We need a portable sample preparation station: a small liquid handler that a technician can carry to a mass spectrometer, plug in and leave to work. Today people pipette these biological samples by hand, slowly and with mix-ups. It should treat six samples at a time: draw, mix, put spots on a target plate and get rid of the used tips, with a normal run done in under three minutes. We build to order, one unit for one lab, about 25 a year, so each lab must be able to change worn seals itself with hand tools.

Closed, keep it within 450 mm deep, 190 wide and 550 high over everything, and under 12 kg. People will grab it by one side, so each carrying handle has to take 200 N upward. It runs from 230 V through a normal IEC lead, 100 W at most, and takes its orders over RS-232. The tips are bought: 20 microlitre, 31 mm long, 6 mm across the collar, with a 4.2 mm socket. The target plate is fixed by the spectrometer's holder: 77 x 76 mm, 3 mm thick, one corner cut, and we want sixty spots on it. Samples, reagents and target together weigh up to 0.5 kg, go in from the front and carry a barcode that the station must read. Whatever holds the liquids must survive the autoclave.

Hands will be near this thing while it runs, so sharp tips mustn't come down on a finger, and nothing may drop if the power fails. We're a small instrument workshop with two fitters at the bench. There will be no moulding tools for a run this size, and no special assembly rigs beyond simple jigs.

# The design

**What one run demands**

1. *Forces at the tips.* I seal each tip on an O-ring. Pushing one on takes about 8 N and stripping it about 5 N, so six need 48 N down and 30 N off. Both figures are estimates to be tested. They size the vertical drive and the ejector.

2. *Carrying.* At the 12 kg limit the station weighs 118 N, so 200 N per handle also covers a one-handed lift.

3. *Tip pitch.* The collars are 6 mm across. I set the tips 6.75 mm apart, which leaves 0.75 mm between collars. The usual 9 mm would let us use standard microplates, but the nine rows of racks and wells would span 72 mm instead of 54, and the tip row 45 instead of 33.75. The tray, its travel and the head would all grow, so the labware is our own.

**The tray travels, the head only dips**

4. *Two main axes.* Six tips fill a row, so nothing has to move sideways. A head travelling over a fixed tray would drag its column, motors and cables along. I move the tray instead: the carrier needs no cable, and the same travel offers the tray to the user.

5. *Travel.* The tray must go from the last well row (-78 mm) to the first target row (+55 mm). I give it -81 to +69. The head goes down 44 mm, because the barrels must enter tips standing in their rack at about -43, and up 50 mm for homing and for room to reach the tips.

6. *Screws, not belts.* A belt would let the tray run away when someone pushes it in, and would let the head fall. The tray has a Tr8x4 screw, with a lead angle of about 10 degrees, and the head a Tr8x2 at about 5. With an acetal nut's friction angle near 13 degrees, both hold with the power off, so there is no brake. If its nut runs at 6 degrees, though, the tray's can be pushed back: to be tried with the nut run in, and cured with a 2 mm lead and less current, as that lead pushes harder.
   - Tray: 2π x 0.065 N m x 0.41 / 4 mm = 42 N, with the motor's current halved for the sake of hands. Carrier and load together are under 2 kg and need a few newtons.
   - Head: 2π x 0.17 N m x 0.28 / 2 mm = 150 N, against 48 N for the tips and about 8 N of weight.

7. *Shared stages.* Both screws run in the same milled aluminium channel section, with the same bearing, support and nut blocks and a 12 mm ball guide. Two 625 bearings take the thrust at the motor end; the far bearing floats 1 mm either way. The tips stand 39 mm ahead of the head's screw, so even a 250 N stall puts 9.8 N m on a guide rated at about 36.

8. *The second tray guide.* A 9 mm guide on the left frame carries the cradle's other side. The cradle floats 0.6 mm sideways there under two shoulder screws, so a small error in the frames' spacing can't jam it.

**Six pumps right above the tips**

9. *Pistons, not tubing.* A syringe pump would need six flexing tubes to prime and rinse. I put six 2 mm stainless pistons above the tips, at 3.14 microlitres per mm. A 20 microlitre draw takes 6.4 mm. A 1 mm piston would need 25.5 mm, more than the actuator's 25 mm stroke.

10. *No forced alignment.* Each piston floats 0.3 mm in the bar and is centred by its own seal. The bar runs on two 4 mm rods, and the push rod is free sideways, so the actuator gives thrust only.

11. *Ejector.* An aluminium shroud with a combed floor strips the tips into their rack. Its actuator has to stand 27 mm off centre, beside the piston drive. A 7 mm guide, rated at about 4.8 N m, takes the resulting 30 N x 27 mm = 0.8 N m.

**Hands near the tips**

12. *A light barrier, not a force limit.* The drive needs 48 N for the tips, and a tip pierces skin with less. The tray also needs an opening under the door. So a 2 mm beam crosses 8 mm ahead of the tips and about 10 mm above the tray. Stopping in 30 ms at 25 mm/s costs 0.75 mm. The barrier, door contact and stop button all act through a safety relay, and only the start switch resets it.

**Side plates as the machine bed**

13. *Frames.* A folded shell of 1.9 mm sheet gives an M3 screw fewer than four threads and a rail no stiff seat. Two 6.35 mm plates of 6061 carry the tray's stage, the left rail, the bars, the bulkhead and the side skins directly. Windows lighten them, and polycarbonate closes them.

14. *Column.* The vertical stage is dowelled to a folded 3.04 mm bulkhead. This stands on two pins and is shimmed at the left.

15. *Handles.* Each is a 19.05 x 1.6 mm stainless tube. Taken as a simple beam, 200 N x 195 mm / 4 over a 353 mm³ section gives 28 MPa. The M6 screw at each end carries 100 N, or 5 MPa. Four M3 screws take each handle's load into its frame, two at each end. The one nearer the handle's foot, 8 mm away against 22, carries about 73 N, or 15 MPa.

16. *Tray and wells.* The tray is keyed for target and wells. Two spring plungers press it against the left guide, and a cam latch draws it to its stop. The wells are drilled in PTFE, which stands the autoclave.

**Making 25 a year**

- Frames, bars, beams: laser-cut aluminium plate, drilled and tapped. Flat outlines need no tooling.
- Channels, blocks, tray, head: milled 6061, with pocket corners to suit the cutter.
- Bulkhead and barrier bracket: laser-cut 5052, folded with a 4 mm inside radius; locating holes follow the folding.
- Covers and door: routed polycarbonate. The roof is routed flat and draped hot over a form.
- Barrels: turned acetal. Handles: bent tube with welded plugs; a tube bender must confirm the tight 22 mm radius, or it must grow. Inlet cover: printed flame-retardant ABS.
- Bought: motors, actuators, screws, guides, bearings, hinges, sensors, relay, 24 V supply, barcode reader, display.

**Cables**

- Mains stays at the rear, in a sheathed cord gripped at both ends. The inlet's tabs sit under a screwed cover.
- The loom runs forward under the roof. Hanging U loops between flared clamps feed the head.

**Putting it together and opening it again**

1. Fit the left frame with its rail, hinges, reader and blower.
2. Add the bars, beams and wired electrics panel.
3. Build the tray stage on the right frame, close the case and fit the feet.
4. Fit cradle and guides.
5. Build column, head and ejector on the bulkhead, lower it on to its pins and shim it.
6. Fit roof, display strip, tray, latch, tips, door and covers.

For new seals, stop the head about 50 mm below its top, where the right frame's window bares the ejector's screws, and take off the right skin. Two screws free the ejector and two more the seal plate; the barrels then pull off downward.

**The brief, line by line**

- Six samples at a time: met, by six barrels in a row.
- Under three minutes: to be tested. One pass of homing, drawing, transfer, spotting and stripping moves the tray 210 mm, the head 276 mm and the actuators 49 mm: 4 + 11 + 5 = 20 s, which leaves time for mixing and repeats.
- 20 microlitres: met; the draw limit is 28.
- Size: met, at 406 x 180 x 490 mm of 450 x 190 x 550, over screw heads, sockets, feet and handles. The offered tray stands 46 mm ahead of the toe.
- Under 12 kg: estimated at 10 to 11 kg; to be weighed.
- 200 N per handle: met by calculation; even with all of it at one end the nearer M3 screw sees 29 MPa, and soft 304 yields at 205.
- 230 V, 100 W: met; the 24 V side draws at most 1.4 A, or 34 W.
- IEC lead, RS-232, given tips: met; C14 inlet, M8 socket, tip seal squeezed 15%.
- Given target: 77 x 76 mm fits the 77.6 x 76.6 mm pocket, but the corners, drawn with a 10 mm cut and 6.5 mm radii, need the buyer's drawing.
- Sixty spots: met, ten rows of six within 61 x 34 mm.
- 0.5 kg load, put in from the front: met; 4.9 N up to 0.13 m off the guide is 0.6 N m, of about 36.
- Barcode: reader fitted; reading to be tested.
- Autoclave: met; the well block lifts out, and PTFE bears 260 °C against 134.
- Seals changed with hand tools: met; twelve screws, 2 and 2.5 mm hex keys.
- No moulding tools or special rigs: met; the roof needs only a plain form, pins and dowels align the column and head, and simple jigs do for the rest.
- Nothing drops: to be tested. By calculation the head's screw holds, but only just if its nut runs smoothly. Even then its weight puts only 8 N x 2 mm / 2π = 2.5 N mm on the motor, and a NEMA 17 usually resists about 10 without current. To be tried with a run-in nut, cutting the power on the way down.
- Fingers under tips: not yet met, and to be tested. The beam must catch the thinnest finger on the tray, and the head must stop in time. A finger raised over the beam escapes it while the head is up, so a fixed clear screen must close the space above the beam, in front of the tips and at both sides, clear of the latch's path and of the head's cables. Its height has to be worked out together with the cables' path: the ejector's lower edge rises to 203 mm above the bench, while the cable loops beside it sink to about 175 on the left and 140 on the right. And it must come off for a seal change.

Weak spots still open:

- A hand in the tray opening can still touch the carrier, which pushes with about 42 N, or about 65 N if its nut has as little friction as the head's at a 250 N stall. At 0.8 A the tray's motor would push with 84 N, or 130 N at worst, so I set its driver to 0.4 A. That is still far above the few newtons needed, but leaves less in hand against lost steps. The pinch gaps must be worked out and guarded.
- The head's screw may stall as high as 250 N if its nut runs smoothly. I must measure that and turn its driver down to suit.
- Without encoders, lost steps show only at the next homing. The controller must home after each run too, and reject a faulty one.
- The base is open, so a spill reaches the bench. A drip tray must be added.

I haven't yet put the screen, the pinch guards or the drip tray into the model that follows, and I won't release the station without them.

design.py (build123d, millimetres) builds the pieces and their assembly, and ends with product, the parts list, where each made piece names the folder of its shop programs. Its other words: bodies: what moves as one, the first standing still; joins: how the copies of a body hold; joints: a tree, each at 0 in the pose drawn; stops: copies that meet at the end of a range; couples: gears, screws, belts and cables; cables: drawn only; order: each copy with the way it comes from, and how far; show: about six seconds of the product at work; carries: the load of its use; yearly: how many are made in a year; spec: the ratings, loads, sizes and flows of such a product; drives: what moves each axis; tools: tool points with their payload; unit: two parts of one bought reducer or screw. Part 1 of 4:

FILE: design.py
"""Portable sample preparation station: a six-channel pipette head over a travelling tray.

x runs from the toe to the rear, y to the hinge side, z up from the bench.
"""

from math import cos, degrees, radians, sin, sqrt, tan

from build123d import *


# ---------------------------------------------------------------- stock and standards
T1, T2, T3, T5, T6, T8, T10, T13 = 1.52, 1.9, 3.04, 4.76, 6.35, 7.94, 9.53, 12.7  # sheet and plate
PITCH = {2: 0.4, 2.5: 0.45, 3: 0.5, 4: 0.7, 6: 1, 8: 1}  # M8 is fine
CLEAR = {2: 2.4, 2.5: 2.9, 3: 3.4, 4: 4.5, 6: 6.6}
CAP_HEAD = {2: 3.8, 2.5: 4.5, 3: 5.5, 4: 7, 6: 10}  # ISO 4762
KEY = {2: 1.5, 2.5: 2, 3: 2.5, 4: 3, 6: 5}
SMALL_KEY = {2: 1.3, 3: 2, 4: 2.5, 6: 3}
SINK = 2.24  # ISO 10642 head, in diameters
CLINCH_HOLE, STANDOFF_HOLE, STANDOFF_H = 5.4, 4.2, 10
TIGHT, PRESS = 0.02, 0.03  # a slip fit is reamed TIGHT over, a bush's seat TIGHT under, a pressed pin's hole PRESS under
LEAD_IN, END_CHAMFER, TOP_CHAMFER = 0.3, 0.5, 1.2
DOWEL_D, DOWEL_L, DOWEL_IN = 3, 8, 4.5  # so much of a dowel is pressed into a blind hole
DOWEL_SLOT = (4, 3.05)  # length and width, for a dowel that locates sideways only
UP, DOWN, FORE, AFT, LEFT, RIGHT = (0, 0, 1), (0, 0, -1), (-1, 0, 0), (1, 0, 0), (0, 1, 0), (0, -1, 0)
SIDES = (-1, 1)  # right, left
STAND, HANG = (Align.CENTER, Align.CENTER, Align.MIN), (Align.CENTER, Align.CENTER, Align.MAX)

# ---------------------------------------------------------------- case
LENGTH, HALF_W, TOP = 400, 82.5, 432
FOOT_D, FOOT_H = 24, 16
FOOT_WEB = 5  # under the screw's head
FRONT, TOE_TOP = 32, 54
R_FRONT, R_REAR, R_TOE = 39, 30, 4
COVER, INSET = 1.5, 2  # the covers lie on the frames' edges, between the skins
COVER_PLAY, COVER_HOLE = 0.2, 3.8
OUTER = HALF_W - COVER
INNER = OUTER - T6
FRAME_FRONT, FRAME_REAR, FRAME_TOP = FRONT + INSET, LENGTH - INSET, TOP - INSET
WINDOW_R = 6
FRONT_BAY, REAR_BAY = (60, 200), (238.5, 374)
WINDOWS = [(*FRONT_BAY, 245, 404), (245, REAR_BAY[1], 358, 404), (*REAR_BAY, 169, 331), (*REAR_BAY, TOE_TOP, 141)]
LOW_WINDOW_Z, LOW_WINDOW_STEP = (69, 218), 137.5
PORT_D, PORT_X, PORT_Z, PORT_PITCH, PORTS = 22, 85.5, 33.3, 38.1, 8
TIE_HOLES = [(55, 331), (55, 301), (48, 275)]
SMALL_HOLES = [(PORT_X + (2 * k + 0.5) * PORT_PITCH, 41.5) for k in range(4)]
WEB_HOLES = [(PORT_X + k * PORT_PITCH, 35) for k in (1.5, 3.5)]
LEFT_HOLES = [([(45, 277)], CLEAR[3]), ([(62, 29)], CLEAR[4])]
SKIN_SCREWS = [(12.5, 32), (46.5, 203), (46.5, 372.5), (127.5, 418.5), (307.5, 418.5), (391.5, 372.5), (391.5, 203), (391.5, 32)]

REAR_BAR_X = FRAME_REAR - T8
EDGE = 4.3  # from a frame's edge to the screws of the bars that stand flush with it
FRONT_BAR_SCREWS, TOE_WINDOW = [46], (106, 21, 33)
REAR_BAR_TOP, REAR_BAR_SCREWS = 77, [48, 69]
VENT_Y, VENT_Z = (0, 39), 46
FRONT_BEAM_Z, FRONT_BEAM_SCREWS = (352, 391.8), [359, 386]
REAR_BEAM_Z, REAR_BEAM_SCREWS, REAR_BEAM_WINDOW = (354, 394), [361.5, 388], (104, 16, 374)
CROSS_BEAM_X, CROSS_BEAM_H, CROSS_BEAM_Z, CROSS_BEAM_PITCH = 244, 23, (155, 343.5), 11.5
PANEL_SCREW_Y = 55
FOOT_BLOCK = (22, 15.88, 19.05)
FOOT_SIDE_SCREW, FOOT_END_SCREW = 13, 11  # from the block's outer corner
FOOT_X, FOOT_Y = (12.5, LENGTH - 12.5), INNER + T6 / 2
CORNERS = [(x, way, side) for x, way in ((INSET + T8, 1), (REAR_BAR_X, -1)) for side in SIDES]
CORNER_Z = FOOT_H + FOOT_BLOCK[2] / 2
TOE_COVER_SCREWS = [(side * 62, 40) for side in SIDES]
REAR_COVER_SCREWS = [(side * y, z) for y, z in ((45, 24), (60, 368)) for side in SIDES]
ROOF_SCREWS = [(side * 58, 386) for side in SIDES]
ROOF_LIP, ROOF_END, SEAM, HANDLE_HOLE, ROOF_STOP_HOLE = 1, 378, 0.5, 14, 23

HANDLE_D, HANDLE_WALL, HANDLE_R, HANDLE_H = 19.05, 1.6, 22, 48.5
HANDLE_X, HANDLE_SPAN, HANDLE_Y = 119, 195, 66
PLUG_D, PLUG_FLANGE, PLUG_L, PLUG_CHAMFER, PLUG_SEAT = 15.7, 1.5, 14, 0.8, 13
FRONT_PLATE_X, FRONT_PLATE_SCREWS = (105, 165), (111, 141)
REAR_PLATE_X, REAR_PLATE_SCREWS = (283, 328), (292, 322)
TOP_PLATE_Z = FRAME_TOP - T10
FRONT_PLATE_HOLE, REAR_PLATE_HOLE = (135, 62), (297, 62)
STOP_X, STOP_HOLE, STOP_PANEL = 137, 22.3, 3  # IEC 60947-5-1 mounting hole
STOP_HEAD_D, STOP_DISC_D, STOP_BEZEL_H, STOP_TRAVEL = 50, 70, 12, 4
STOP_SEAT = FRAME_TOP + COVER + 1

STRIP_W, STRIP_SCREWS = 156, [(side * 65, 366.5) for side in SIDES]
STRIP_Z, ROCKER_Y, ROCKER_HOLE = 373.5, 46, (12.9, 19.2)
DISPLAY, DISPLAY_SCREW_Y = (50, 14), 32

# ---------------------------------------------------------------- door
DOOR_T, DOOR_HALF, DOOR_Z, DOOR_SWING = 4, 73.5, (108, 351), 110
HINGE_PIN, HINGE_Z, HINGE_H, KNUCKLE_D, LEAF = (31, 71.5), (147.5, 317.5), 48, 6, 3
HINGE_PITCH, HINGE_FRAME_X, HINGE_DOOR_Y = 30.5, 56, 62
PULL_D, PULL_SPAN, PULL_OUT, PULL_R, PULL_THREAD, PULL_Y, PULL_Z = 6.35, 95, 28, 10, 8, -62, 231.5
CATCH_Z, CATCH_X, CATCH_PITCH = 232, 52, 31
STRIKE_Y, STRIKE_PITCH = -67, 42
DOOR_BACK = FRAME_FRONT + DOOR_T

# ---------------------------------------------------------------- screw stages, Y and Z alike
# A stage's own frame: origin on the motor's face at the channel's back, +x toward the motor, +z out of the channel.
CHANNEL_W, CHANNEL_H, CHANNEL_WALL = 38.1, 31.75, T6
CHANNEL_INSIDE, FLOOR, RAIL_SEAT = (-14.3, 15.5), 5.8, 4.8  # milled walls, floor and rail groove
RAIL_ROOM = 0.2  # at the right of the rail, which lies against its groove's left wall
AXIS_H, BUFFER_H, BLOCK_TOP, SADDLE_H = 25, 37, 42, 43.5
BLOCK_W, BLOCK_SCREW_Y = 27.6, 9
BEARING_D, BEARING_W, JOURNAL_D, SHOULDER_D = 16, 5, 5, 13  # bearing 625; the journals lie under the 5.5 root of the Tr8 thread
SHIM_T = 0.1  # between the thrust pair's outer rings, so that the locknut takes up their play
FLOAT = 1  # of the far bearing, either way
PROUD = 0.3  # the thrust pair stands out of its block, so that the retainer clamps it
THRUST_PAIR = 2 * BEARING_W + SHIM_T
RETAINER_SCREWS, SPACER_D, SPACER_BORE, SPACER_L = [(side * 9.5, side * 6) for side in SIDES], 7.5, 5.1, 5
COUPLING_D, COUPLING_L, COUPLING_X = 19, 25, -32
COUPLING_SCREWS = [(5.8, 2.5, z) for z in (4, COUPLING_L - 4)]
SCREW_D, SCREW_END, MOTOR_SHAFT = 8, -20.5, 19
BUFFER_D, BUFFER_L = 8, 8
NUT_FACE, NUT_TAIL, NUT_D, NUT_SCREW_Y = -20.5, 15.5, 10.2, 8  # from the middle of the guide block
DATUM_LIP, SADDLE_DOWELS = (1.5, 2), [(0, side * 10) for side in SIDES]
PILOT_D = 22
MGN12 = dict(rail_w=12, rail_h=8, pitch=25, sunk=4.5, w=27, length=45.4, h=13, gap=3, holes=(20, 20), m=3, depth=3.5)  # MGN12H
MGN9 = dict(rail_w=9, rail_h=6.5, pitch=20, sunk=3.5, w=20, length=28.9, h=10, gap=2, holes=(10, 15), m=3, depth=3)  # MGN9C
MGN7 = dict(rail_w=7, rail_h=4.8, pitch=15, sunk=2.3, w=17, length=30.8, h=8, gap=1.5, holes=(13, 12), m=2, depth=2.5)  # MGN7H
GUIDE_TOP, RAIL_SCREW_H = RAIL_SEAT + MGN12["h"], RAIL_SEAT + MGN12["rail_h"] - MGN12["sunk"]
SADDLE_GRIP = 1.3  # metal under the heads of the four screws that go down into a guide block

Y_RANGE, Y_LEAD = (-81, 69), 4  # a lead angle of 10 degrees: the carrier stays put with the motor off
Y_MOTOR_X, Y_AXIS_Y = 313.2, -INNER + CHANNEL_W / 2
Y_MOTOR = (35.2, 36, 26)  # NEMA 14: frame, length, hole square
Y_BEARING, Y_RAIL_L = -43, 200
Y_SADDLE = Y_BEARING - T13 - BUFFER_L - NUT_TAIL - Y_RANGE[1]
Y_SUPPORT = Y_SADDLE + Y_RANGE[0] + NUT_FACE - BUFFER_L
Y_CHANNEL, Y_RAIL = (Y_SUPPORT - T8, -T8), Y_BEARING - T13 - 0.5 - Y_RAIL_L / 2
BRACKET_FOOT, BRACKET_SCREWS = (22, 18, 8), [(-15, side * 5) for side in SIDES]
STAGE_SCREWS = [(x, z) for x in (65, 297) for z in (27.5, 43.5)]
SIDE_GROOVE, SIDE_GROOVE_DEPTH = (73, 289, 27.5, 33.5), 0.6  # along the Y channel
LEFT_RAIL_X, LEFT_RAIL_L, LEFT_RAIL_Z, LEFT_BLOCK_X = 125, 185, 45.5, 132
LEFT_RAIL_SCREWS = [LEFT_RAIL_X + k * MGN9["pitch"] for k in (-4, -3, -1, 1, 4)]  # clear of the round holes

Z_RANGE, Z_LEAD = (-44, 50), 2
WEB_X, Z_MOTOR_Z = 224, 357
Z_MOTOR = (42.3, 33, 31)  # NEMA 17: frame, length, hole square
Z_BEARING, Z_RAIL_L, COLUMN_FOOT = -52, 145, 104
Z_SADDLE = Z_BEARING - T13 - BUFFER_L - NUT_TAIL - Z_RANGE[1]
Z_SUPPORT = Z_SADDLE + Z_RANGE[0] + NUT_FACE - BUFFER_L
Z_CHANNEL, Z_RAIL = (COLUMN_FOOT - Z_MOTOR_Z, Z_BEARING), Z_BEARING - T13 - 0.5 - Z_RAIL_L / 2
Z_AXIS_X = WEB_X - AXIS_H
COLUMN_SCREWS = [(side * 10.3, z) for z in (165, 280) for side in SIDES]
COLUMN_DOWELS = [(10.3, z) for z in (190, 255)]
COLUMN_SENSOR, COLUMN_SIDE_HOLE = (198, 108.5), (205.5, 125)

BULKHEAD_Z, BULKHEAD_BEND = (146, Z_MOTOR_Z - T8), 4
FLANGE_X, FLANGE_TOP, SHELF_X, SHELF_HALF = 203, 336, 195, 63
BULKHEAD_SCREWS = [(213.5, z) for z in (156, 232, 308)]
BULKHEAD_PIN, BULKHEAD_PIN_D, BULKHEAD_PIN_L = (211, BULKHEAD_Z[0]), 4, 10  # the flanges stand on these by V-notches
BULKHEAD_SHIM, SHIM_W = 0.76, 16  # chosen to suit, between the left flange and its frame
FLANGE_Y = {-1: -INNER, 1: INNER - BULKHEAD_SHIM}
GROMMET_D, GROMMETS = 20, [(-44, 291), (50, 314)]
COUPLING_NOTCH = (26, 211)
MOTOR_PLATE_SCREWS = [(206, side * 28) for side in SIDES]

# ---------------------------------------------------------------- carrier
CRADLE_Z, CRADLE_X, CRADLE_HALF = FOOT_H + SADDLE_H, (98, 262), 56
DECK = CRADLE_Z + T5
SADDLE_X = Y_MOTOR_X + Y_SADDLE
TRAY_BACK, TRAY_NOSE, TRAY_H = 251, 35, 30
TRAY_HALF, TRAY_CHAMFER, TRAY_LEAD_IN = 42, 1, (10, 3)
LEDGE, LEDGE_H, LEDGE_X = 4, 3, 105
SHOULDER_HOLE, NOSE_HOLE = (88, 25), (46, 4)
NOSE = [(TRAY_NOSE, 13, 6), (50, 13, 2), (54, 9, 6.5), (68, 9.5, 20), (83, 20, 25), (92, TRAY_HALF, 5)]
FLUTE_X, FLUTE_Z = (153, 190, 223), 18  # the flutes end above the plungers' track
TARGET_X, TARGET, TARGET_T = 135.5, (77, 76), T3
WELLS_X, WELL_BLOCK = 211, (64, 76, 26)
CHANNELS, WELL_PITCH, WELL_ROWS, WELL_COLUMNS, RACK_ROWS = 6, 6.75, 9, 10, 3
WELL_D, WELL_DEPTH, WELL_CONE, RACK_D, RACK_DEPTH = 4.2, 14, 140, 3.8, 24
TIP_YS = [(k - (CHANNELS - 1) / 2) * WELL_PITCH for k in range(CHANNELS)]
WELLS_PLAY, TARGET_PLAY, POCKET_R = 0.15, 0.3, 6.5
LIFTING_HOLE = (-23, 31)  # in the well block, for forceps
KEY_CORNER = 10  # cut off target and well block, so that each goes in one way round
CLIP_X, CLIP_Y, CLIP_T, THUMB_HEAD = 247, 30, 0.46, (7.5, 4)
GUIDE_X, GUIDE_END, GUIDE_Y, GUIDE_H, GUIDE_SUNK, GUIDE_SCREW = 198, 248, 43.5, 14.5, 4.5, (28, 51)
GUIDE_MOUTH, GUIDE_PLAY = {-1: 149, 1: 100}, {-1: 0.15, 1: 0.05}  # the left guide is the datum, and faces the plungers
GUIDE_FLARE, GUIDE_ROOF = (15, 3), LEDGE_H + 0.15  # the mouths open so, sideways and upward
GUIDE_DOWELS, GUIDE_NOTCH = [(x, GUIDE_SCREW[1]) for x in (160, 238)], (115, 149, 51)
GUIDE_SIDE_HOLE, FENCE_HOLE, FENCE_RECESS = (178, 4.5), (112, 88), (101, 128, 76, 0.6)
CRADLE_EAR_Y, CRADLE_EDGE_HOLES = -66, (104, 194, 236)
TRAY_STOP = (10, 30, 4)  # wall, flange length, flange thickness
TRAY_STOP_SCREW_Y, TRAY_STOP_SLOT = 30, (42, 4, 2)
PLUNGER_X, PLUNGER_Y, PLUNGER_BLOCK, PLUNGER_Z, PLUNGER_SCREW = 135, -55.75, (27, 18.5, 22), (8, 16), 9
PLUNGER_L, PLUNGER_PIN = 15, 1  # its pin is pressed in by half of its stroke
FLAG_AT, FLAG = (111, -58), (20, 14, 12)
FENCE_X, FENCE_Y, FENCE_TOP, FENCE_FOOT, FENCE_SCREW = (96, 180), 59.35, 102, 17, (12, 55.2)
FENCE_GAP, FENCE_SLOT, CRADLE_SHOULDER = 0.6, 4.2, 5  # the cradle floats sideways on the left guide, under two shoulder screws
LEFT_FACE, PIVOT_D, PIVOT_SHOULDER = INNER - MGN9["h"], 4, 6
LATCH_AT, LATCH_SWING, LATCH_STOP_R, LATCH_PIN, LATCH_PIN_D = (170, 86), 20, 9, (145, 87), 4
LATCH_CAM, LATCH_FLARE, LATCH_SPARE = 10, 30, 5  # degrees: the hook's slope, that of its tip, and travel in hand
Y_SENSOR_AT, SENSOR_SEAT, SENSOR_EYE = (48, 70), 4, 11  # under a sensor's screw, and from there to its eye

# ---------------------------------------------------------------- head
TIP_X, TIP_Z, TIP_L, TIP_D, TIP_COLLAR = 160, 114, 31, 6, 8
TIP_SOCKET = 4.2  # squeezes the barrel's O-ring 2.5 x 1 by 15%: about 8 N to seat a tip and 5 N to strip it
SLIDE_BACK = WEB_X - SADDLE_H
SLIDE_FACE, GROOVE = SLIDE_BACK - T6, 1
SLIDE_Z, SLIDE_RIGHT, SLIDE_LEFT, SHELF_LEFT = (162, 298), -41, 34, 30
SLIDE_LUG, SLIDE_RELIEF = (47, 191), (-9, 258.5, 286)  # for the pistons' home sensor, and behind the ejector's actuator
REACH = SLIDE_FACE + GROOVE - TIP_X  # from the tip row to the floor of the grooves
SHELF_FRONT = -15
SADDLE_Z = Z_MOTOR_Z + Z_SADDLE
BLOCK_Z, BLOCK_HALF, BLOCK_FRONT, BLOCK_SCREWS = 167.5, 28.2, -5.5, (-23, 23)
BLOCK_TOP_Z = BLOCK_Z + T10
BARREL_D, BARREL_L, BARREL_HEAD, BARREL_BORE, NOZZLE_D = 4.48, 35, (5.55, 6), (2.4, 24), 1.2
BARREL_SEAT, BARREL_TOP = 5.6, BLOCK_Z + BARREL_HEAD[1]
BARREL_NOSE, BARREL_CONE = (2.4, 2), (4, 7.5)  # the end that goes into the tip is thinner, so that its O-ring stands no prouder than the shank
CONE_GROOVE, CONE_SEAL_H = (2.5, 1.3), 3.2  # for an O-ring 2.5 x 1, so high above the barrel's end
GLAND = (3.6, 1.3)  # for an O-ring 2 x 1
PISTON_D, PISTON_L, PISTON_HEAD, P_STROKE = 2, 32, (4, 2), 20  # 3.14 microlitres a millimetre
PISTON_POCKET, PISTON_WAY = (4.6, 2.8), 2.6  # a piston floats 0.3 each way; an O-ring 2 x 1 under its head is squeezed 20%
SEAL_SCREWS, SEAL_HOLE = [(0, side * 23.5) for side in SIDES], 4.8
BAR_Z, BAR_HALF, BAR_BACK = BLOCK_TOP_Z + T3, 21.5, REACH - GROOVE - 0.6  # the pistons stand at the dispensed end
BAR_TOP, BAR_SCREWS, ROD_WAY = BAR_Z + T10, [(6, side * 10.5) for side in SIDES], 4.8
ROD_D, ROD_L, RODS, BUSH_D = 4, 74, [(9, side * 17) for side in SIDES], 6
BUSH, BUSH_FLANGE = (BUSH_D + 0.01, ROD_D + 0.1), (7.5, 1)  # outside and bore; pressing closes the bore by 0.02
ACTUATOR = (28.2, 27.5, 23)  # NEMA 11: frame, length, hole square
SLEEVE_D, SLEEVE_L, CAP_L, STUD_L = 9, 25.5, 21, 6
P_MOTOR_Z, P_SHELF_Y, P_SHELF_SCREWS = 296.5, (-15, SHELF_LEFT), (-6, 24)
E_MOTOR_Z, E_Y, E_STROKE, E_SHELF_HALF, E_SHELF_SCREWS = 256.5, -27, 14, 15, (-6, 6)
ROD_SHELF_Z, ROD_SHELF_Y, ROD_SHELF_SCREWS = 236, (-21.5, SHELF_LEFT), (-8, 24)
PUSH_ROD_D, COLLAR = 7.938, (12, 14, 16, 3, 20)  # bright bar; the bush, which guards it and stays 2 clear: bore, seat, flange, flange height, length
KEEPER_HALF, KEEPER_HOLE, KEEPER_SCREWS = 8.5, 5, [(9.5, side * 5) for side in SIDES]  # the push rod floats 0.5 each way on the keeper
ROD_SHOULDER, ROD_POCKET, ROD_CUSHION = 6, (9, 4.7), (5, 1.5)  # the O-ring on the shoulder screw's head is squeezed 17%
PUSH_ROD_Z = BAR_TOP + T5
PUSH_ROD_L = P_MOTOR_Z - SLEEVE_L - P_STROKE - PUSH_ROD_Z
SHOE, SHOE_NECK, SHOE_FLANGE, SHOE_PLAY = (7.5, 10), 3.2, (5.4, 1.5), 0.1  # it floats in the ejector's slot
SHOE_Z = E_MOTOR_Z - SLEEVE_L
SHROUD_Z, SHROUD_TOP, SHROUD_X, SHROUD_R = 153, SHOE_Z - SHOE[1] - SHOE_PLAY, (-8.5, 5), 2
SHROUD_HALF = -SLIDE_RIGHT - MGN7["h"]
SHROUD_TAPER, SHROUD_RECESS = (14, 3.5), (16, 22, 0.8)
SHROUD_FLOOR, SHROUD_WALL, SHROUD_INSIDE_R, SHROUD_STEP = -6, 3, 1.7, -26.5  # the step lands on the barrel block
SHROUD_EAR, SLOT_FLOOR = (-38, 4.5), -2.9  # the ear is the home flag
COMB_T, COMB_SLOT = 9.5, 5.2  # 0.35 clear of the barrels and their O-rings
E_RAIL_Z, E_RAIL_L, E_BLOCK_Z = 188.5, 46, 181.5
EJECTOR_GUIDE, EJECTOR_GUIDE_SCREW_Z = (150.5, SLIDE_BACK + 1, 171, 195), (176, 191)
E_SENSOR = (-35.5, 230)

# ---------------------------------------------------------------- home sensors, light barrier and the head's cables
FORK, FORK_SLOT, FORK_BEAM = (13.4, 12, 6), 6, 2  # a slotted optical switch; its slot, wide and deep; from its tips to the beam
VANE_W, VANE_PAST = 3.2, 2.5  # a flag's width in the slot, and how far it reaches past the beam
Z_FLAG_Z, Z_FLAG_LEFT, Z_FLAG_ARM, Z_FLAG_SCREW_Y = 300.5, -25, (184, 6), (-37, -29.5)
Z_BEAM, Z_FORK_SCREWS = (190, SLIDE_RIGHT, BULKHEAD_Z[1] + FORK[2] / 2), [(13.5, side * 3.5) for side in SIDES]  # cut at Z = 48.5
P_BEAM, P_FORK_SCREWS = (SLIDE_FACE - FORK[0] / 2, 36.5, BLOCK_TOP_Z + 1), [(6.5, side * 8) for side in SIDES]  # cut at P = 1
BEAM_X, BARRIER_Y, BARRIER_Z, BARRIER_W = 152, 46.5, 108, 11  # the light barrier's beam, and its bracket's arms
BARRIER_TAB, BARRIER_BASE, BARRIER_SCREWS = (26, 26), 8, [(side * 7, 128) for side in SIDES]
CLAMP_H, LEAD_CLAMP_L, LEAD_CLAMP_FLARE, LEAD_CLAMP_WAYS = 11, 12, 1, [(5, 6.5, 3.8), (-4.5, 6.5, 2.2)]
POST_L, POST_STUD, WEB_CLAMPS = 15, 6, [(-50, 243), (58, 268)]
LOOP_Z, LOOP_KNEE_X = (198, 230), 203  # the middles of the right and the left loops, which rise by half of Z

# ---------------------------------------------------------------- reader, blower, electrics
READER_SCREWS, READER_AT, READER_Y, READER_TILT = [(53, 249), (53, 218.5)], (78, 228), 60, 18
READER_LEAN = 22  # inward, so that it looks at the middle of the tray
READER, READER_BOSS, BOSS_CHAMFER, BOSS_THREAD = (80, 18, 15), (18, 21), 1, 6
STEM_D, STEM_HOLE, STEM_DROP, STEM_STUD, STEM_RELIEF = 6.35, 6.4, 22, 6, (3, 1.5)
BLOWER_AT, BLOWER_D, BLOWER_T, BLOWER_EARS = (349, 76), 50, 15, [(-22, -17), (22, 17)]
FAN_PLATE_SCREWS = [(333, 49), (372, 49)]
PANEL_X, PANEL_Z, PANEL_HALF = CROSS_BEAM_X + T8, (105, 361), 73.5
PANEL_WINDOW = [(-64, 280), (4, 280), (4, 305), (64, 305), (64, 325), (-64, 325)]  # for the cables
PANEL_BACK = PANEL_X + T2
LOWER_RAIL_Y, LOWER_RAIL_Z, LOWER_RAIL_L, LOWER_RAIL_PITCH = -34, 225, 78, 50
TERMINAL_W, TERMINAL_D, TERMINAL_ENTRIES, TERMINAL_Y, TERMINALS, FUSE_PLACE = 14, 27, (36, 46), -63, 9, 2
RELAY_Y, SUPPLY_Y, SUPPLY_ENTRY = -61, -22, 64.2
BOARD, BOARD_AT, BOARD_T = (64, 140), (40, 232), 1.6
BOARD_HOLES = [(side * (BOARD[0] / 2 - 4), end * (BOARD[1] / 2 - 4)) for end in SIDES for side in SIDES]
SOCKETS = {"supply": (0, 62), "Z": (25, 42), "P": (25, 14), "E": (-25, 42), "Y": (-25, 14), "Z home": (-26, -16), "E home": (-26, -28),
           "tray": (-26, -40), "Y home": (-26, -52), "P home": (26, -6), "display": (26, -19), "start": (26, -32), "reader": (26, -42),
           "blower": (26, -54), "data": (-16, -61), "barrier": (14, -66)}  # on the board
INLET_AT, INLET_BODY, INLET_FLANGE, INLET_PITCH = (-42, 52), (27, 31), (44, 34), 36  # IEC 60320 C14
INLET_DEPTH, BOOT_DEPTH, BOOT_WAYS = 18, 36, [(-4, 27, 5.4), (7, 27, 2.4)]  # behind the flange
BOOT_WALL, BOOT_NECK = 1.2, (9, 6)
GUARD_PLAY, GUARD_WALL, GUARD_R, GUARD_SCREWS = 0.3, 2, 5.5, [(side * 20, -side * 11) for side in SIDES]  # the inlet's cover
GUARD_DEPTH = BOOT_DEPTH + GUARD_PLAY + GUARD_WALL
CORD_D, CORD_CLAMP, CORD_WAY, HOOD_H = 5.4, (385, 120), (-6, 5.5), 14
DATA_AT, EARTH_STUDS = (20, 68), [(-12, 68), (4, 68)]
LOOM_CLIPS, LOOM_Z = [(160, 1), (237, 1), (175, -1)], 402  # x and side
WIRE_CLIPS, WIRE_Y = [(80, 51, AFT), (170, 51, AFT), (260, 51, AFT), (90, 410, AFT), (CATCH_X, 360, UP), (CATCH_X, 316, UP)], -73
WIRE_H, BARRIER_CLIP_X, HEAD_CLIP_Z = INNER + WIRE_Y, 212, (226, 272)


# ================================================================ features
def seats(points, out):
    """A place at each point of a face, with +z out of that face."""
    return [Location(Plane(origin=point, z_dir=out)) for point in points]


def bore(points, out, d, depth, lead=0):
    with Locations(*seats(points, out)):
        Cylinder(d / 2, depth, align=HANG, mode=Mode.SUBTRACT)
        if lead:
            Cone(d / 2, d / 2 + lead, lead, align=HANG, mode=Mode.SUBTRACT)


def tapped(points, out, m, depth, blind=True):
    bore(points, out, m, depth)
    if blind:
        bore(points, out, round(m - PITCH[m], 1), depth + 3 * PITCH[m])


def countersunk(points, out, m, depth):
    bore(points, out, CLEAR[m], depth, lead=(SINK * m - CLEAR[m]) / 2)


def counterbored(points, out, m, depth, sunk):
    bore(points, out, CLEAR[m], depth)
    bore(points, out, CAP_HEAD[m] + 0.5, sunk)


def outline(*corners):
    """A polygon through (x, y) or (x, y, corner radius)."""
    with BuildSketch() as sketch:
        Polygon(*[corner[:2] for corner in corners], align=None)
        for x, y, *radius in corners:
            if radius and radius[0]:
                fillet(sketch.vertices().sort_by_distance((x, y, 0))[0], radius[0])
    return sketch.sketch


def panel(x0, x1, y0, y1, r=0):
    return outline((x0, y0, r), (x1, y0, r), (x1, y1, r), (x0, y1, r))


def window(x, y, w, h, r=0):
    return panel(x - w / 2, x + w / 2, y - h / 2, y + h / 2, r)


def symmetric(*corners):
    """An outline from its half at +y."""
    return outline(*corners, *[(x, -y, *r) for x, y, *r in reversed(corners)])


def round_holes(points, d):
    with Locations(*points):
        Circle(d / 2, mode=Mode.SUBTRACT)


def block(x0, x1, y0, y1, z0, z1, mode=Mode.ADD):
    with Locations((x0, y0, z0)):
        Box(x1 - x0, y1 - y0, z1 - z0, align=Align.MIN, mode=mode)


def turned(*profile):
    """A body of revolution about z through (radius, z)."""
    with BuildPart() as body:
        with BuildSketch(Plane.XZ):
            add(outline(*profile))
        revolve(axis=Axis.Z)
    return body.part


def at_z(points, z):
    return [(x, y, z) for x, y in points]


def at_x(points, x):
    return [(x, y, z) for y, z in points]


def at_y(points, y):
    return [(x, y, z) for x, z in points]


def square(side_x, side_y, x=0, y=0):
    return [(x + a * side_x / 2, y + b * side_y / 2) for a in SIDES for b in SIDES]


def pair(pitch, middle=0):
    return [middle + side * pitch / 2 for side in SIDES]


def rail_holes(guide, length, middle=0):
    count = int((length - 10) // guide["pitch"]) + 1
    return [middle + (k - (count - 1) / 2) * guide["pitch"] for k in range(count)]


# ================================================================ case
FRAME_M3 = ([(INSET + EDGE, z) for z in FRONT_BAR_SCREWS] + [(FRAME_FRONT + EDGE, z) for z in FRONT_BEAM_SCREWS]
            + [(FRAME_REAR - EDGE, z) for z in REAR_BAR_SCREWS + REAR_BEAM_SCREWS])
TOP_PLATE_M3 = [(x, TOP_PLATE_Z + T10 / 2) for x in FRONT_PLATE_SCREWS + REAR_PLATE_SCREWS]
CORNER_M4 = [(x + way * FOOT_SIDE_SCREW, CORNER_Z) for x, way, side in CORNERS if side > 0]
BEAM_M4 = [(CROSS_BEAM_X + T8 / 2, z) for middle in CROSS_BEAM_Z for z in pair(CROSS_BEAM_PITCH, middle)]
CORNER_END_SCREWS = [(side * (INNER - FOOT_END_SCREW), CORNER_Z) for side in SIDES]
HINGE_SCREW_Z = [z for middle in HINGE_Z for z in pair(HINGE_PITCH, middle)]
CATCH_SCREWS = [(CATCH_X, z) for z in pair(CATCH_PITCH, CATCH_Z)]
INLET_SCREWS = [(y, INLET_AT[1]) for y in pair(INLET_PITCH, INLET_AT[0])]
INLET_COVER_SCREWS = [(INLET_AT[0] + y, INLET_AT[1] + z) for y, z in GUARD_SCREWS]
DISPLAY_SCREWS = [(side * DISPLAY_SCREW_Y, STRIP_Z) for side in SIDES]


def side_outline(inset):
    return outline((inset, FOOT_H, 1), (LENGTH - inset, FOOT_H, 1), (LENGTH - inset, TOP - inset, R_REAR - inset),
                   (FRONT + inset, TOP - inset, R_FRONT - inset), (FRONT + inset, TOE_TOP, R_TOE + inset), (inset, TOE_TOP, 1))


def side_frame(side, more_m4, more_tapped, more_holes):
    """Lies flat, with +z toward the right of the case; the countersinks are on the outer face."""
    face, out = (T6, UP) if side < 0 else (0, DOWN)
    with BuildPart() as frame:
        with BuildSketch():
            add(side_outline(INSET))
            for sides in WINDOWS:
                add(panel(*sides, WINDOW_R), mode=Mode.SUBTRACT)
            (x0, x1), (z0, z1) = FRONT_BAY, LOW_WINDOW_Z
            add(outline((x0, z0, WINDOW_R), (LOW_WINDOW_STEP, z0, WINDOW_R), (LOW_WINDOW_STEP, TOE_TOP, WINDOW_R),
                        (x1, TOE_TOP, WINDOW_R), (x1, z1, WINDOW_R), (x0, z1, WINDOW_R)), mode=Mode.SUBTRACT)
            round_holes([(PORT_X + k * PORT_PITCH, PORT_Z) for k in range(PORTS)], PORT_D)
        extrude(amount=T6)
        countersunk(at_z(FRAME_M3 + TOP_PLATE_M3, face), out, 3, T6)
        countersunk(at_z(CORNER_M4 + BEAM_M4 + BULKHEAD_SCREWS + more_m4, face), out, 4, T6)
        tapped(at_z(SKIN_SCREWS + more_tapped, face), out, 3, T6, blind=False)
        tapped([(x, FOOT_H, T6 / 2) for x in FOOT_X], (0, -1, 0), 3, 7)
        bore(at_z([BULKHEAD_PIN], face), out, BULKHEAD_PIN_D - PRESS, T6, LEAD_IN)
        for points, d in more_holes:
            bore(at_z(points, face), out, d, T6)
    return frame.part


def make_right_frame():
    return side_frame(-1, STAGE_SCREWS, CATCH_SCREWS + [Y_SENSOR_AT, CORD_CLAMP], [(TIE_HOLES, 6.6), (SMALL_HOLES, CLEAR[3]), (WEB_HOLES, 5)])


def make_left_frame():
    fittings = [(HINGE_FRAME_X, z) for z in HINGE_SCREW_Z] + [(x, LEFT_RAIL_Z) for x in LEFT_RAIL_SCREWS]
    return side_frame(1, [], fittings + READER_SCREWS + FAN_PLATE_SCREWS, LEFT_HOLES)


def make_side_skin():
    with BuildPart() as skin:
        with BuildSketch():
            add(side_outline(0))
            round_holes(SKIN_SCREWS, COVER_HOLE)
        extrude(amount=COVER)
    return skin.part


def cross_member(z0, z1, openings, screw_x, screw_zs, m=3):
    """A bar between the frames, tapped in both ends. Its origin is on its front face, at its lower edge."""
    with BuildPart() as bar:
        with BuildSketch(Plane.YZ.shift_origin((0, 0, -z0))):
            add(panel(-INNER, INNER, z0, z1))
            for opening in openings:
                add(opening, mode=Mode.SUBTRACT)
        extrude(amount=T8)
        for side in SIDES:
            tapped([(screw_x, side * INNER, z - z0) for z in screw_zs], (0, side, 0), m, 7 if m == 3 else 11)
    return bar.part


def on_bar(points, x, z0):
    return [(x, y, z - z0) for y, z in points]


def make_front_bar():
    w, h, z = TOE_WINDOW
    with BuildPart() as bar:
        add(cross_member(FOOT_H, TOE_TOP, [window(0, z, w, h, 3)], EDGE, FRONT_BAR_SCREWS))
        countersunk(on_bar(CORNER_END_SCREWS, 0, FOOT_H), FORE, 4, T8)
        tapped(on_bar(TOE_COVER_SCREWS, 0, FOOT_H), FORE, 3, T8, blind=False)
    return bar.part


def make_rear_bar():
    inlet = window(*INLET_AT, INLET_BODY[0] + 1, INLET_BODY[1] + 1, 2)
    with BuildPart() as bar:
        add(cross_member(FOOT_H, REAR_BAR_TOP, [inlet], T8 - EDGE, REAR_BAR_SCREWS))
        bore(on_bar([(y, VENT_Z) for y in VENT_Y], T8, FOOT_H), AFT, PORT_D, T8)
        countersunk(on_bar(CORNER_END_SCREWS, T8, FOOT_H), AFT, 4, T8)
        tapped(on_bar(REAR_COVER_SCREWS[:2] + INLET_SCREWS + INLET_COVER_SCREWS, T8, FOOT_H), AFT, 3, T8, blind=False)
        tapped(on_bar(EARTH_STUDS, T8, FOOT_H), AFT, 4, T8, blind=False)
        tapped(on_bar([DATA_AT], T8, FOOT_H), AFT, 8, T8, blind=False)
    return bar.part


def make_front_beam():
    openings = [window(0, STRIP_Z, DISPLAY[0] + 3, DISPLAY[1] + 3, 2)] + [window(side * ROCKER_Y, STRIP_Z, 16, 24, 2) for side in SIDES]
    with BuildPart() as beam:
        add(cross_member(*FRONT_BEAM_Z, openings, EDGE, FRONT_BEAM_SCREWS))
        tapped(on_bar(STRIP_SCREWS + DISPLAY_SCREWS, 0, FRONT_BEAM_Z[0]), FORE, 3, T8, blind=False)
    return beam.part


def make_rear_beam():
    w, h, z = REAR_BEAM_WINDOW
    with BuildPart() as beam:
        add(cross_member(*REAR_BEAM_Z, [window(0, z, w, h, 4)], T8 - EDGE, REAR_BEAM_SCREWS))
        tapped(on_bar(REAR_COVER_SCREWS[2:] + ROOF_SCREWS, T8, REAR_BEAM_Z[0]), AFT, 3, T8, blind=False)
    return beam.part


def make_cross_beam():
    with BuildPart() as beam:
        add(cross_member(0, CROSS_BEAM_H, [], T8 / 2, pair(CROSS_BEAM_PITCH, CROSS_BEAM_H / 2), 4))
        tapped([(T8, side * PANEL_SCREW_Y, CROSS_BEAM_H / 2) for side in SIDES], AFT, 4, T8, blind=False)
    return beam.part


def top_plate(ends, handle_x, screws, hole):
    """Carries one end of both handles; its origin lies under the middle between them."""
    with BuildPart() as plate:
        block(ends[0] - handle_x, ends[1] - handle_x, -INNER, INNER, 0, T10)
        bore([(0, side * HANDLE_Y, T10) for side in SIDES], UP, CLEAR[6], T10)
        for side in SIDES:
            tapped([(x - handle_x, side * INNER, T10 / 2) for x in screws], (0, side, 0), 3, 7)
            bore([(hole[0] - handle_x, side * hole[1], T10)], UP, CLEAR[3], T10)
    return plate.part


def make_front_top_plate():
    x = STOP_X - HANDLE_X
    with BuildPart() as plate:
        add(top_plate(FRONT_PLATE_X, HANDLE_X, FRONT_PLATE_SCREWS, FRONT_PLATE_HOLE))
        with BuildSketch():
            add(window(x - 2, 0, 50, 104, 8))
        extrude(amount=T10 - STOP_PANEL, mode=Mode.SUBTRACT)
        bore([(x, 0, T10)], UP, STOP_HOLE, T10)
    return plate.part


def make_rear_top_plate():
    x = HANDLE_X + HANDLE_SPAN
    with BuildPart() as plate:
        add(top_plate(REAR_PLATE_X, x, REAR_PLATE_SCREWS, REAR_PLATE_HOLE))
        with BuildSketch():
            add(window(sum(REAR_PLATE_X) / 2 - x, 0, 21, 100, 6))
        extrude(amount=T10, mode=Mode.SUBTRACT)
    return plate.part


def make_foot_block():
    """Ties a bar to a frame and backs the foot. Its origin is the middle of the end that meets the bar; it serves either hand."""
    length, w, h = FOOT_BLOCK
    with BuildPart() as corner:
        block(0, length, -w / 2, w / 2, -h / 2, h / 2)
        tapped([(FOOT_SIDE_SCREW, -w / 2, 0)], RIGHT, 4, 6.5)
        tapped([(0, FOOT_END_SCREW - w / 2, 0)], FORE, 4, 7.5)
    return corner.part


def make_roof():
    """Its origin lies on the frames' top edge, at the toe."""
    def bent(grow):
        x0, x1 = FRAME_FRONT - grow, FRAME_REAR + grow
        return outline((x0, -100), (x1, -100), (x1, grow, R_REAR - INSET + grow), (x0, grow, R_FRONT - INSET + grow))
    with BuildPart() as roof:
        with BuildSketch(Plane.XZ):
            add(bent(COVER))
            add(bent(0), mode=Mode.SUBTRACT)
            add(panel(0, HANDLE_X, -101, INSET - R_FRONT - ROOF_LIP), mode=Mode.SUBTRACT)
            add(panel(HANDLE_X, LENGTH, -101, ROOF_END - FRAME_TOP), mode=Mode.SUBTRACT)
        extrude(amount=OUTER - COVER_PLAY, both=True)
        bore(at_z(square(HANDLE_SPAN, 2 * HANDLE_Y, HANDLE_X + HANDLE_SPAN / 2), COVER), UP, HANDLE_HOLE, COVER)
        bore([(STOP_X, 0, COVER)], UP, ROOF_STOP_HOLE, COVER)
        bore(on_bar(ROOF_SCREWS, FRAME_REAR + COVER, FRAME_TOP), AFT, COVER_HOLE, COVER)
    return roof.part


def make_toe_cover():
    with BuildPart() as cover:
        with BuildSketch():
            add(panel(COVER_PLAY - OUTER, OUTER - COVER_PLAY, FOOT_H, TOE_TOP, 1))
            round_holes(TOE_COVER_SCREWS, COVER_HOLE)
        extrude(amount=COVER)
    return cover.part


def make_rear_cover():
    with BuildPart() as cover:
        with BuildSketch():
            add(panel(COVER_PLAY - OUTER, OUTER - COVER_PLAY, FOOT_H, ROOF_END - SEAM, 1))
            round_holes(REAR_COVER_SCREWS, COVER_HOLE)
            round_holes([DATA_AT], 14)
            add(window(*INLET_AT, INLET_FLANGE[0] + 1, INLET_FLANGE[1] + 1, 2), mode=Mode.SUBTRACT)
            with Locations(*[(y, VENT_Z) for y in VENT_Y], *[(y, 330) for y in (-39, 0, 39)]):  # vents
                with GridLocations(0, 6, 1, 3):
                    SlotOverall(20, 3, mode=Mode.SUBTRACT)
        extrude(amount=COVER)
    return cover.part


def make_display_strip():
    with BuildPart() as strip:
        with BuildSketch():
            add(panel(-STRIP_W / 2, STRIP_W / 2, FRONT_BEAM_Z[0] - STRIP_Z, FRONT_BEAM_Z[1] - STRIP_Z, 1))
            Rectangle(DISPLAY[0] + 0.6, DISPLAY[1] + 0.6, mode=Mode.SUBTRACT)
            with Locations(*[(side * ROCKER_Y, 0) for side in SIDES]):
                Rectangle(*ROCKER_HOLE, mode=Mode.SUBTRACT)
            round_holes([(y, z - STRIP_Z) for y, z in STRIP_SCREWS], CLEAR[3])
        extrude(amount=T1)
    return strip.part


def bow(span, height, radius, d, wall=0):
    """A U of round stock that stands on z = 0, its legs along z and span apart along x."""
    with BuildPart() as part:
        with BuildLine(Plane.XZ):
            FilletPolyline((0, 0), (0, height), (span, height), (span, 0), radius=radius)
        with BuildSketch():
            Circle(d / 2)
            if wall:
                Circle(d / 2 - wall, mode=Mode.SUBTRACT)
        sweep()
    return part.part


def make_handle():
    return bow(HANDLE_SPAN, HANDLE_H - PLUG_FLANGE, HANDLE_R, HANDLE_D, HANDLE_WALL)


def make_handle_plug():
    """Its seat passes through the roof, so that the screw clamps metal on metal."""
    r, c = PLUG_D / 2, PLUG_CHAMFER
    with BuildPart() as plug:
        add(turned((0, 0), (HANDLE_D / 2, 0), (HANDLE_D / 2, PLUG_FLANGE), (r, PLUG_FLANGE), (r, PLUG_L - c), (r - c, PLUG_L), (0, PLUG_L)))
        Cylinder(PLUG_SEAT / 2, COVER, align=HANG)
        tapped([(0, 0, -COVER)], DOWN, 6, COVER + PLUG_L, blind=False)
    return plug.part


Z_RAIL_RELIEFS = [(0, Z_MOTOR_Z + z) for z in rail_holes(MGN12, Z_RAIL_L, Z_RAIL)]  # behind the tips of the rail's screws
Z_SENSOR_SCREWS = [(Z_BEAM[0] + x, Z_BEAM[1] + y) for x, y in Z_FORK_SCREWS]


def make_bulkhead():
    """Folded forward at both sides and at the top; its origin is on the web's front face, at the bench."""
    (z0, z1), r = BULKHEAD_Z, BULKHEAD_BEND
    flange, shelf, (right, left) = FLANGE_X - WEB_X, SHELF_X - WEB_X, FLANGE_Y.values()
    with BuildPart() as wall:
        with BuildSketch(Plane.XY.offset(z0)):
            add(outline((flange, right), (T3, right, r + T3), (T3, left, r + T3), (flange, left)))
            add(outline((flange, right + T3), (0, right + T3, r), (0, left - T3, r), (flange, left - T3)), mode=Mode.SUBTRACT)
        extrude(amount=FLANGE_TOP - z0)
        with BuildSketch(Plane.XZ):
            with Locations((BULKHEAD_PIN[0] - WEB_X, z0)):
                Rectangle(BULKHEAD_PIN_D, BULKHEAD_PIN_D, rotation=45)
        extrude(amount=INNER, both=True, mode=Mode.SUBTRACT)
        with BuildSketch(Plane.XZ):
            add(outline((0, FLANGE_TOP), (T3, FLANGE_TOP), (T3, z1, r + T3), (shelf, z1), (shelf, z1 - T3), (0, z1 - T3, r)))
        extrude(amount=SHELF_HALF, both=True)
        with BuildSketch(Plane.XY.offset(z1)):
            add(panel(shelf - 10, COUPLING_NOTCH[1] - WEB_X, -COUPLING_NOTCH[0] / 2, COUPLING_NOTCH[0] / 2, WINDOW_R))
        extrude(amount=-T3, mode=Mode.SUBTRACT)
        bore(at_x(GROMMETS, T3), AFT, GROMMET_D, T3)
        bore(at_x(COLUMN_SCREWS + Z_RAIL_RELIEFS, T3), AFT, CLEAR[4], T3)
        bore(at_x(COLUMN_DOWELS[:1], T3), AFT, DOWEL_D + TIGHT, T3)
        with BuildSketch(Plane.YZ):
            with Locations(COLUMN_DOWELS[1]):
                SlotOverall(*DOWEL_SLOT, rotation=90)
        extrude(amount=T3, mode=Mode.SUBTRACT)
        bore([(x - WEB_X, y, z1) for x, y in MOTOR_PLATE_SCREWS], UP, CLINCH_HOLE, T3)
        tapped([(x - WEB_X, y, z1) for x, y in Z_SENSOR_SCREWS], UP, 3, T3, blind=False)
        tapped(at_x(WEB_CLAMPS, T3), AFT, 3, T3, blind=False)
        for side in SIDES:
            bore([(x - WEB_X, FLANGE_Y[side], z) for x, z in BULKHEAD_SCREWS], (0, side, 0), CLINCH_HOLE, T3)
    return wall.part


def make_bulkhead_shim():
    """Drops in beside the left flange, on to the pin."""
    with BuildPart() as shim:
        with BuildSketch():
            add(panel(FLANGE_X + 1, FLANGE_X + 1 + SHIM_W, BULKHEAD_PIN[1] + BULKHEAD_PIN_D / 2, FLANGE_TOP, 1))
            round_holes(BULKHEAD_SCREWS, 5)
        extrude(amount=BULKHEAD_SHIM)
    return shim.part


PANEL_SCREWS = [(side * PANEL_SCREW_Y, z) for z in CROSS_BEAM_Z for side in SIDES]
LOWER_RAIL_SCREWS = [(y, LOWER_RAIL_Z) for y in pair(LOWER_RAIL_PITCH, LOWER_RAIL_Y)]
STANDOFFS = [(BOARD_AT[0] + y, BOARD_AT[1] + z) for y, z in BOARD_HOLES]


def panel_window(grow):
    with BuildSketch() as sketch:
        add(outline(*[(y, z, 5) for y, z in PANEL_WINDOW]))
        if grow:
            offset(amount=grow)
    return sketch.sketch

def make_electrics_panel():
    """Its slotted apron screens the electrics from the work space."""
    (z0, z1), apron, waist = PANEL_Z, 46, CROSS_BEAM_Z[0] - CROSS_BEAM_H / 2
    with BuildPart() as plate:
        with BuildSketch():
            add(outline((-apron, z0, 4), (apron, z0, 4), (apron, waist, 3), (PANEL_HALF, waist, 3), (PANEL_HALF, z1, 3),
                        (-PANEL_HALF, z1, 3), (-PANEL_HALF, waist, 3), (-apron, waist, 3)))
            add(panel_window(0), mode=Mode.SUBTRACT)
            with Locations((0, 122)):
                with GridLocations(0, 11, 1, 3):
                    SlotOverall(76, 2.5, mode=Mode.SUBTRACT)
            round_holes(PANEL_SCREWS, CLEAR[4])
            round_holes(LOWER_RAIL_SCREWS, CLINCH_HOLE)
            round_holes(STANDOFFS, STANDOFF_HOLE)
        extrude(amount=T2)
    return plate.part


def make_controller_board():
    with BuildPart() as board:
        with BuildSketch():
            Rectangle(*BOARD)
            round_holes(BOARD_HOLES, 3.2)
        extrude(amount=BOARD_T)
    return board.part


def make_fan_plate():
    screws = [(x - BLOWER_AT[0], z - BLOWER_AT[1]) for x, z in FAN_PLATE_SCREWS]
    with BuildPart() as plate:
        with BuildSketch():
            add(outline((-28, -32, 4), (28, -32, 4), (28, 23, 4), (12, 23, 4), (-28, -8, 4)))
            round_holes(screws, CLEAR[3])
        extrude(amount=T3)
        tapped(at_z(BLOWER_EARS, T3), UP, 3, T3, blind=False)
    return plate.part


def make_inlet_cover():
    """Screwed to the rear bar over the boot, so that the live tabs can't be bared without a tool. The origin is the inlet's."""
    w, h = [size + 2 * (BOOT_WALL + GUARD_PLAY) for size in INLET_BODY]
    (left, depth, _), (right, _, _), neck = *BOOT_WAYS, BOOT_NECK[0] / 2 + GUARD_PLAY
    with BuildPart() as cover:
        with BuildSketch(Plane.XY.offset(-GUARD_DEPTH)):
            RectangleRounded(w + 2 * GUARD_WALL, h + 2 * GUARD_WALL, GUARD_R)
            for x, y in GUARD_SCREWS:
                with Locations((x / 2, y)):
                    SlotCenterToCenter(abs(x), 7)
            round_holes(GUARD_SCREWS, COVER_HOLE)
        extrude(amount=GUARD_DEPTH - T8)
        with BuildSketch(Plane.XY.offset(GUARD_WALL - GUARD_DEPTH)):
            RectangleRounded(w, h, GUARD_R - GUARD_WALL)
        extrude(amount=GUARD_DEPTH, mode=Mode.SUBTRACT)
        with BuildSketch(Plane.XZ):
            add(panel(left - neck, right + neck, -depth - neck, 0, 2))
        extrude(amount=-h, mode=Mode.SUBTRACT)
    return cover.part


def barrier_arms():
    (inside, outside), front = pair(BARRIER_W, BARRIER_Y), BEAM_X - 4 - WEB_X
    return symmetric((BARRIER_BASE, inside, 5), (front, inside, 2), (front, outside, 2), (BARRIER_BASE + BARRIER_W, outside, 8))


def make_barrier_bracket():
    """Holds the light barrier either side of the tips. Its tab is folded up against the column's back; the origin lies under that face."""
    (tab_w, tab_h), r = BARRIER_TAB, BULKHEAD_BEND
    with BuildPart() as bracket:
        with BuildSketch():
            add(barrier_arms())
        extrude(amount=T3)
        with BuildSketch(Plane.XZ):
            add(outline((0, tab_h), (0, 0, r + T3), (BARRIER_BASE, 0), (BARRIER_BASE, T3), (T3, T3, r), (T3, tab_h)))
        extrude(amount=tab_w / 2, both=True)
        bore([(T3, y, z - BARRIER_Z) for y, z in BARRIER_SCREWS], AFT, CLEAR[3], T3)
        tapped([(BEAM_X + SENSOR_EYE - WEB_X, side * BARRIER_Y, T3) for side in SIDES], UP, 3, T3, blind=False)
    return bracket.part


# ================================================================ door
STRIKE_SCREWS = [(STRIKE_Y, z) for z in pair(STRIKE_PITCH, CATCH_Z)]
PULL_SCREWS = [(PULL_Y, z) for z in pair(PULL_SPAN, PULL_Z)]
DOOR_HINGE_SCREWS = [(HINGE_DOOR_Y, z) for z in HINGE_SCREW_Z]


def make_door():
    """Lies flat: x is the case's y, y its z."""
    notch = HINGE_PIN[1] - KNUCKLE_D / 2 - 0.5
    with BuildPart() as door:
        with BuildSketch():
            add(panel(-DOOR_HALF, DOOR_HALF, *DOOR_Z, 2))
            for z in HINGE_Z:
                add(panel(notch, HALF_W, z - HINGE_H / 2 - 3, z + HINGE_H / 2 + 3, 2.5), mode=Mode.SUBTRACT)
            round_holes(STRIKE_SCREWS + PULL_SCREWS + DOOR_HINGE_SCREWS, 3.6)
        extrude(amount=DOOR_T)
    return door.part


def make_door_pull():
    with BuildPart() as pull:
        add(bow(PULL_SPAN, PULL_OUT, PULL_R, PULL_D))
        tapped([(0, 0, 0), (PULL_SPAN, 0, 0)], DOWN, 3, PULL_THREAD)
    return pull.part


def make_strike_plate():
    with BuildPart() as plate:
        with BuildSketch():
            RectangleRounded(11, STRIKE_PITCH + 12, 3)
        extrude(amount=T3)
        tapped([(0, y, T3) for y in pair(STRIKE_PITCH)], UP, 3, T3, blind=False)
    return plate.part


# ================================================================ reader
def make_reader_bracket():
    """Its origin is the boss's axis."""
    with BuildPart() as bracket:
        with BuildSketch():
            add(outline((-37, -14, 1), (12, -14, 11), (12, 12, 11), (-17, 12, 2), (-17, 26, 1), (-37, 26, 1)))
            round_holes([(x - READER_AT[0], z - READER_AT[1]) for x, z in READER_SCREWS], CLEAR[3])
        extrude(amount=T3)
        countersunk([(0, 0, 0)], DOWN, 3, T3)
    return bracket.part


STEM_AT = INNER - T3 - READER_Y  # along the boss
STEM_WAY = Vector(0, cos(radians(READER_LEAN)), -sin(radians(READER_LEAN)))
STEM_HOLE_L = READER_BOSS[0] / STEM_WAY.Y + STEM_HOLE * tan(radians(READER_LEAN))
STEM_MOUTH = Vector(0, 0, STEM_AT) + STEM_WAY * STEM_HOLE_L / 2


def make_reader_boss():
    r, length = READER_BOSS[0] / 2, READER_BOSS[1]
    with BuildPart() as boss:
        add(turned((0, 0), (r, 0), (r, length - BOSS_CHAMFER), (r - BOSS_CHAMFER, length), (0, length)))
        tapped([(0, 0, 0)], DOWN, 3, BOSS_THREAD)
        tapped([(0, 0, length)], UP, 4, length - STEM_AT, blind=False)
        bore([STEM_MOUTH], STEM_WAY, STEM_HOLE, STEM_HOLE_L)
    return boss.part


def make_reader_stem():
    r, neck, z, c, top = STEM_D / 2, STEM_RELIEF[0] / 2, -STEM_RELIEF[1], END_CHAMFER, STEM_DROP + 7
    return turned((0, -STEM_STUD), (2 - c, -STEM_STUD), (2, c - STEM_STUD), (2, z), (neck, z), (neck, 0), (r, 0), (r, top - c), (r - c, top), (0, top))


# ================================================================ screw stages
CHANNEL_SIDE = CHANNEL_W / 2 + CHANNEL_INSIDE[0]  # the right wall, which is tapped


def rail_groove(rail, rail_l):
    return window(rail, -RAIL_ROOM / 2, rail_l + 10.5, MGN12["rail_w"] + RAIL_ROOM, 5)


def channel(ends, rail, rail_l, bearing, support, more_sunk):
    """Milled inside: the floor seats the blocks, and the groove's left wall lines up the rail."""
    half = CHANNEL_W / 2
    feet = [(x, side * BLOCK_SCREW_Y) for x in (bearing - T13 / 2, support - T8 / 2) for side in SIDES]
    with BuildPart() as body:
        block(*ends, -half, half, 0, CHANNEL_H)
        block(*ends, *CHANNEL_INSIDE, FLOOR, CHANNEL_H, Mode.SUBTRACT)
        with BuildSketch(Plane.XY.offset(RAIL_SEAT)):
            add(rail_groove(rail, rail_l))
        extrude(amount=FLOOR, mode=Mode.SUBTRACT)
        tapped([(x, 0, 0) for x in rail_holes(MGN12, rail_l, rail)], DOWN, 3, RAIL_SEAT, blind=False)
        countersunk(at_z(feet + more_sunk, 0), DOWN, 3, FLOOR)
    return body.part


def make_y_channel():
    with BuildPart() as body:
        add(channel(Y_CHANNEL, Y_RAIL, Y_RAIL_L, Y_BEARING, Y_SUPPORT, BRACKET_SCREWS))
        tapped([(x - Y_MOTOR_X, -CHANNEL_W / 2, z - FOOT_H) for x, z in STAGE_SCREWS], RIGHT, 4, CHANNEL_SIDE, blind=False)
        with BuildSketch(Plane.XZ.offset(CHANNEL_W / 2)):
            with Locations((-Y_MOTOR_X, -FOOT_H)):
                add(panel(*SIDE_GROOVE, 2.9))
        extrude(amount=-SIDE_GROOVE_DEPTH, mode=Mode.SUBTRACT)
    return body.part


def make_z_column():
    with BuildPart() as body:
        add(channel(Z_CHANNEL, Z_RAIL, Z_RAIL_L, Z_BEARING, Z_SUPPORT, []))
        tapped([(z - Z_MOTOR_Z, y, 0) for y, z in COLUMN_SCREWS], DOWN, 4, FLOOR, blind=False)
        bore([(z - Z_MOTOR_Z, y, 0) for y, z in COLUMN_DOWELS], DOWN, DOWEL_D - PRESS, FLOOR, LEAD_IN)
        tapped([(z - Z_MOTOR_Z, y, 0) for y, z in BARRIER_SCREWS], DOWN, 3, FLOOR, blind=False)
        sensor_screw, hole = [(z - Z_MOTOR_Z, -CHANNEL_W / 2, WEB_X - x) for x, z in (COLUMN_SENSOR, COLUMN_SIDE_HOLE)]
        tapped([sensor_screw], RIGHT, 3, CHANNEL_SIDE, blind=False)
        bore([hole], RIGHT, CLEAR[3], CHANNEL_SIDE)
    return body.part
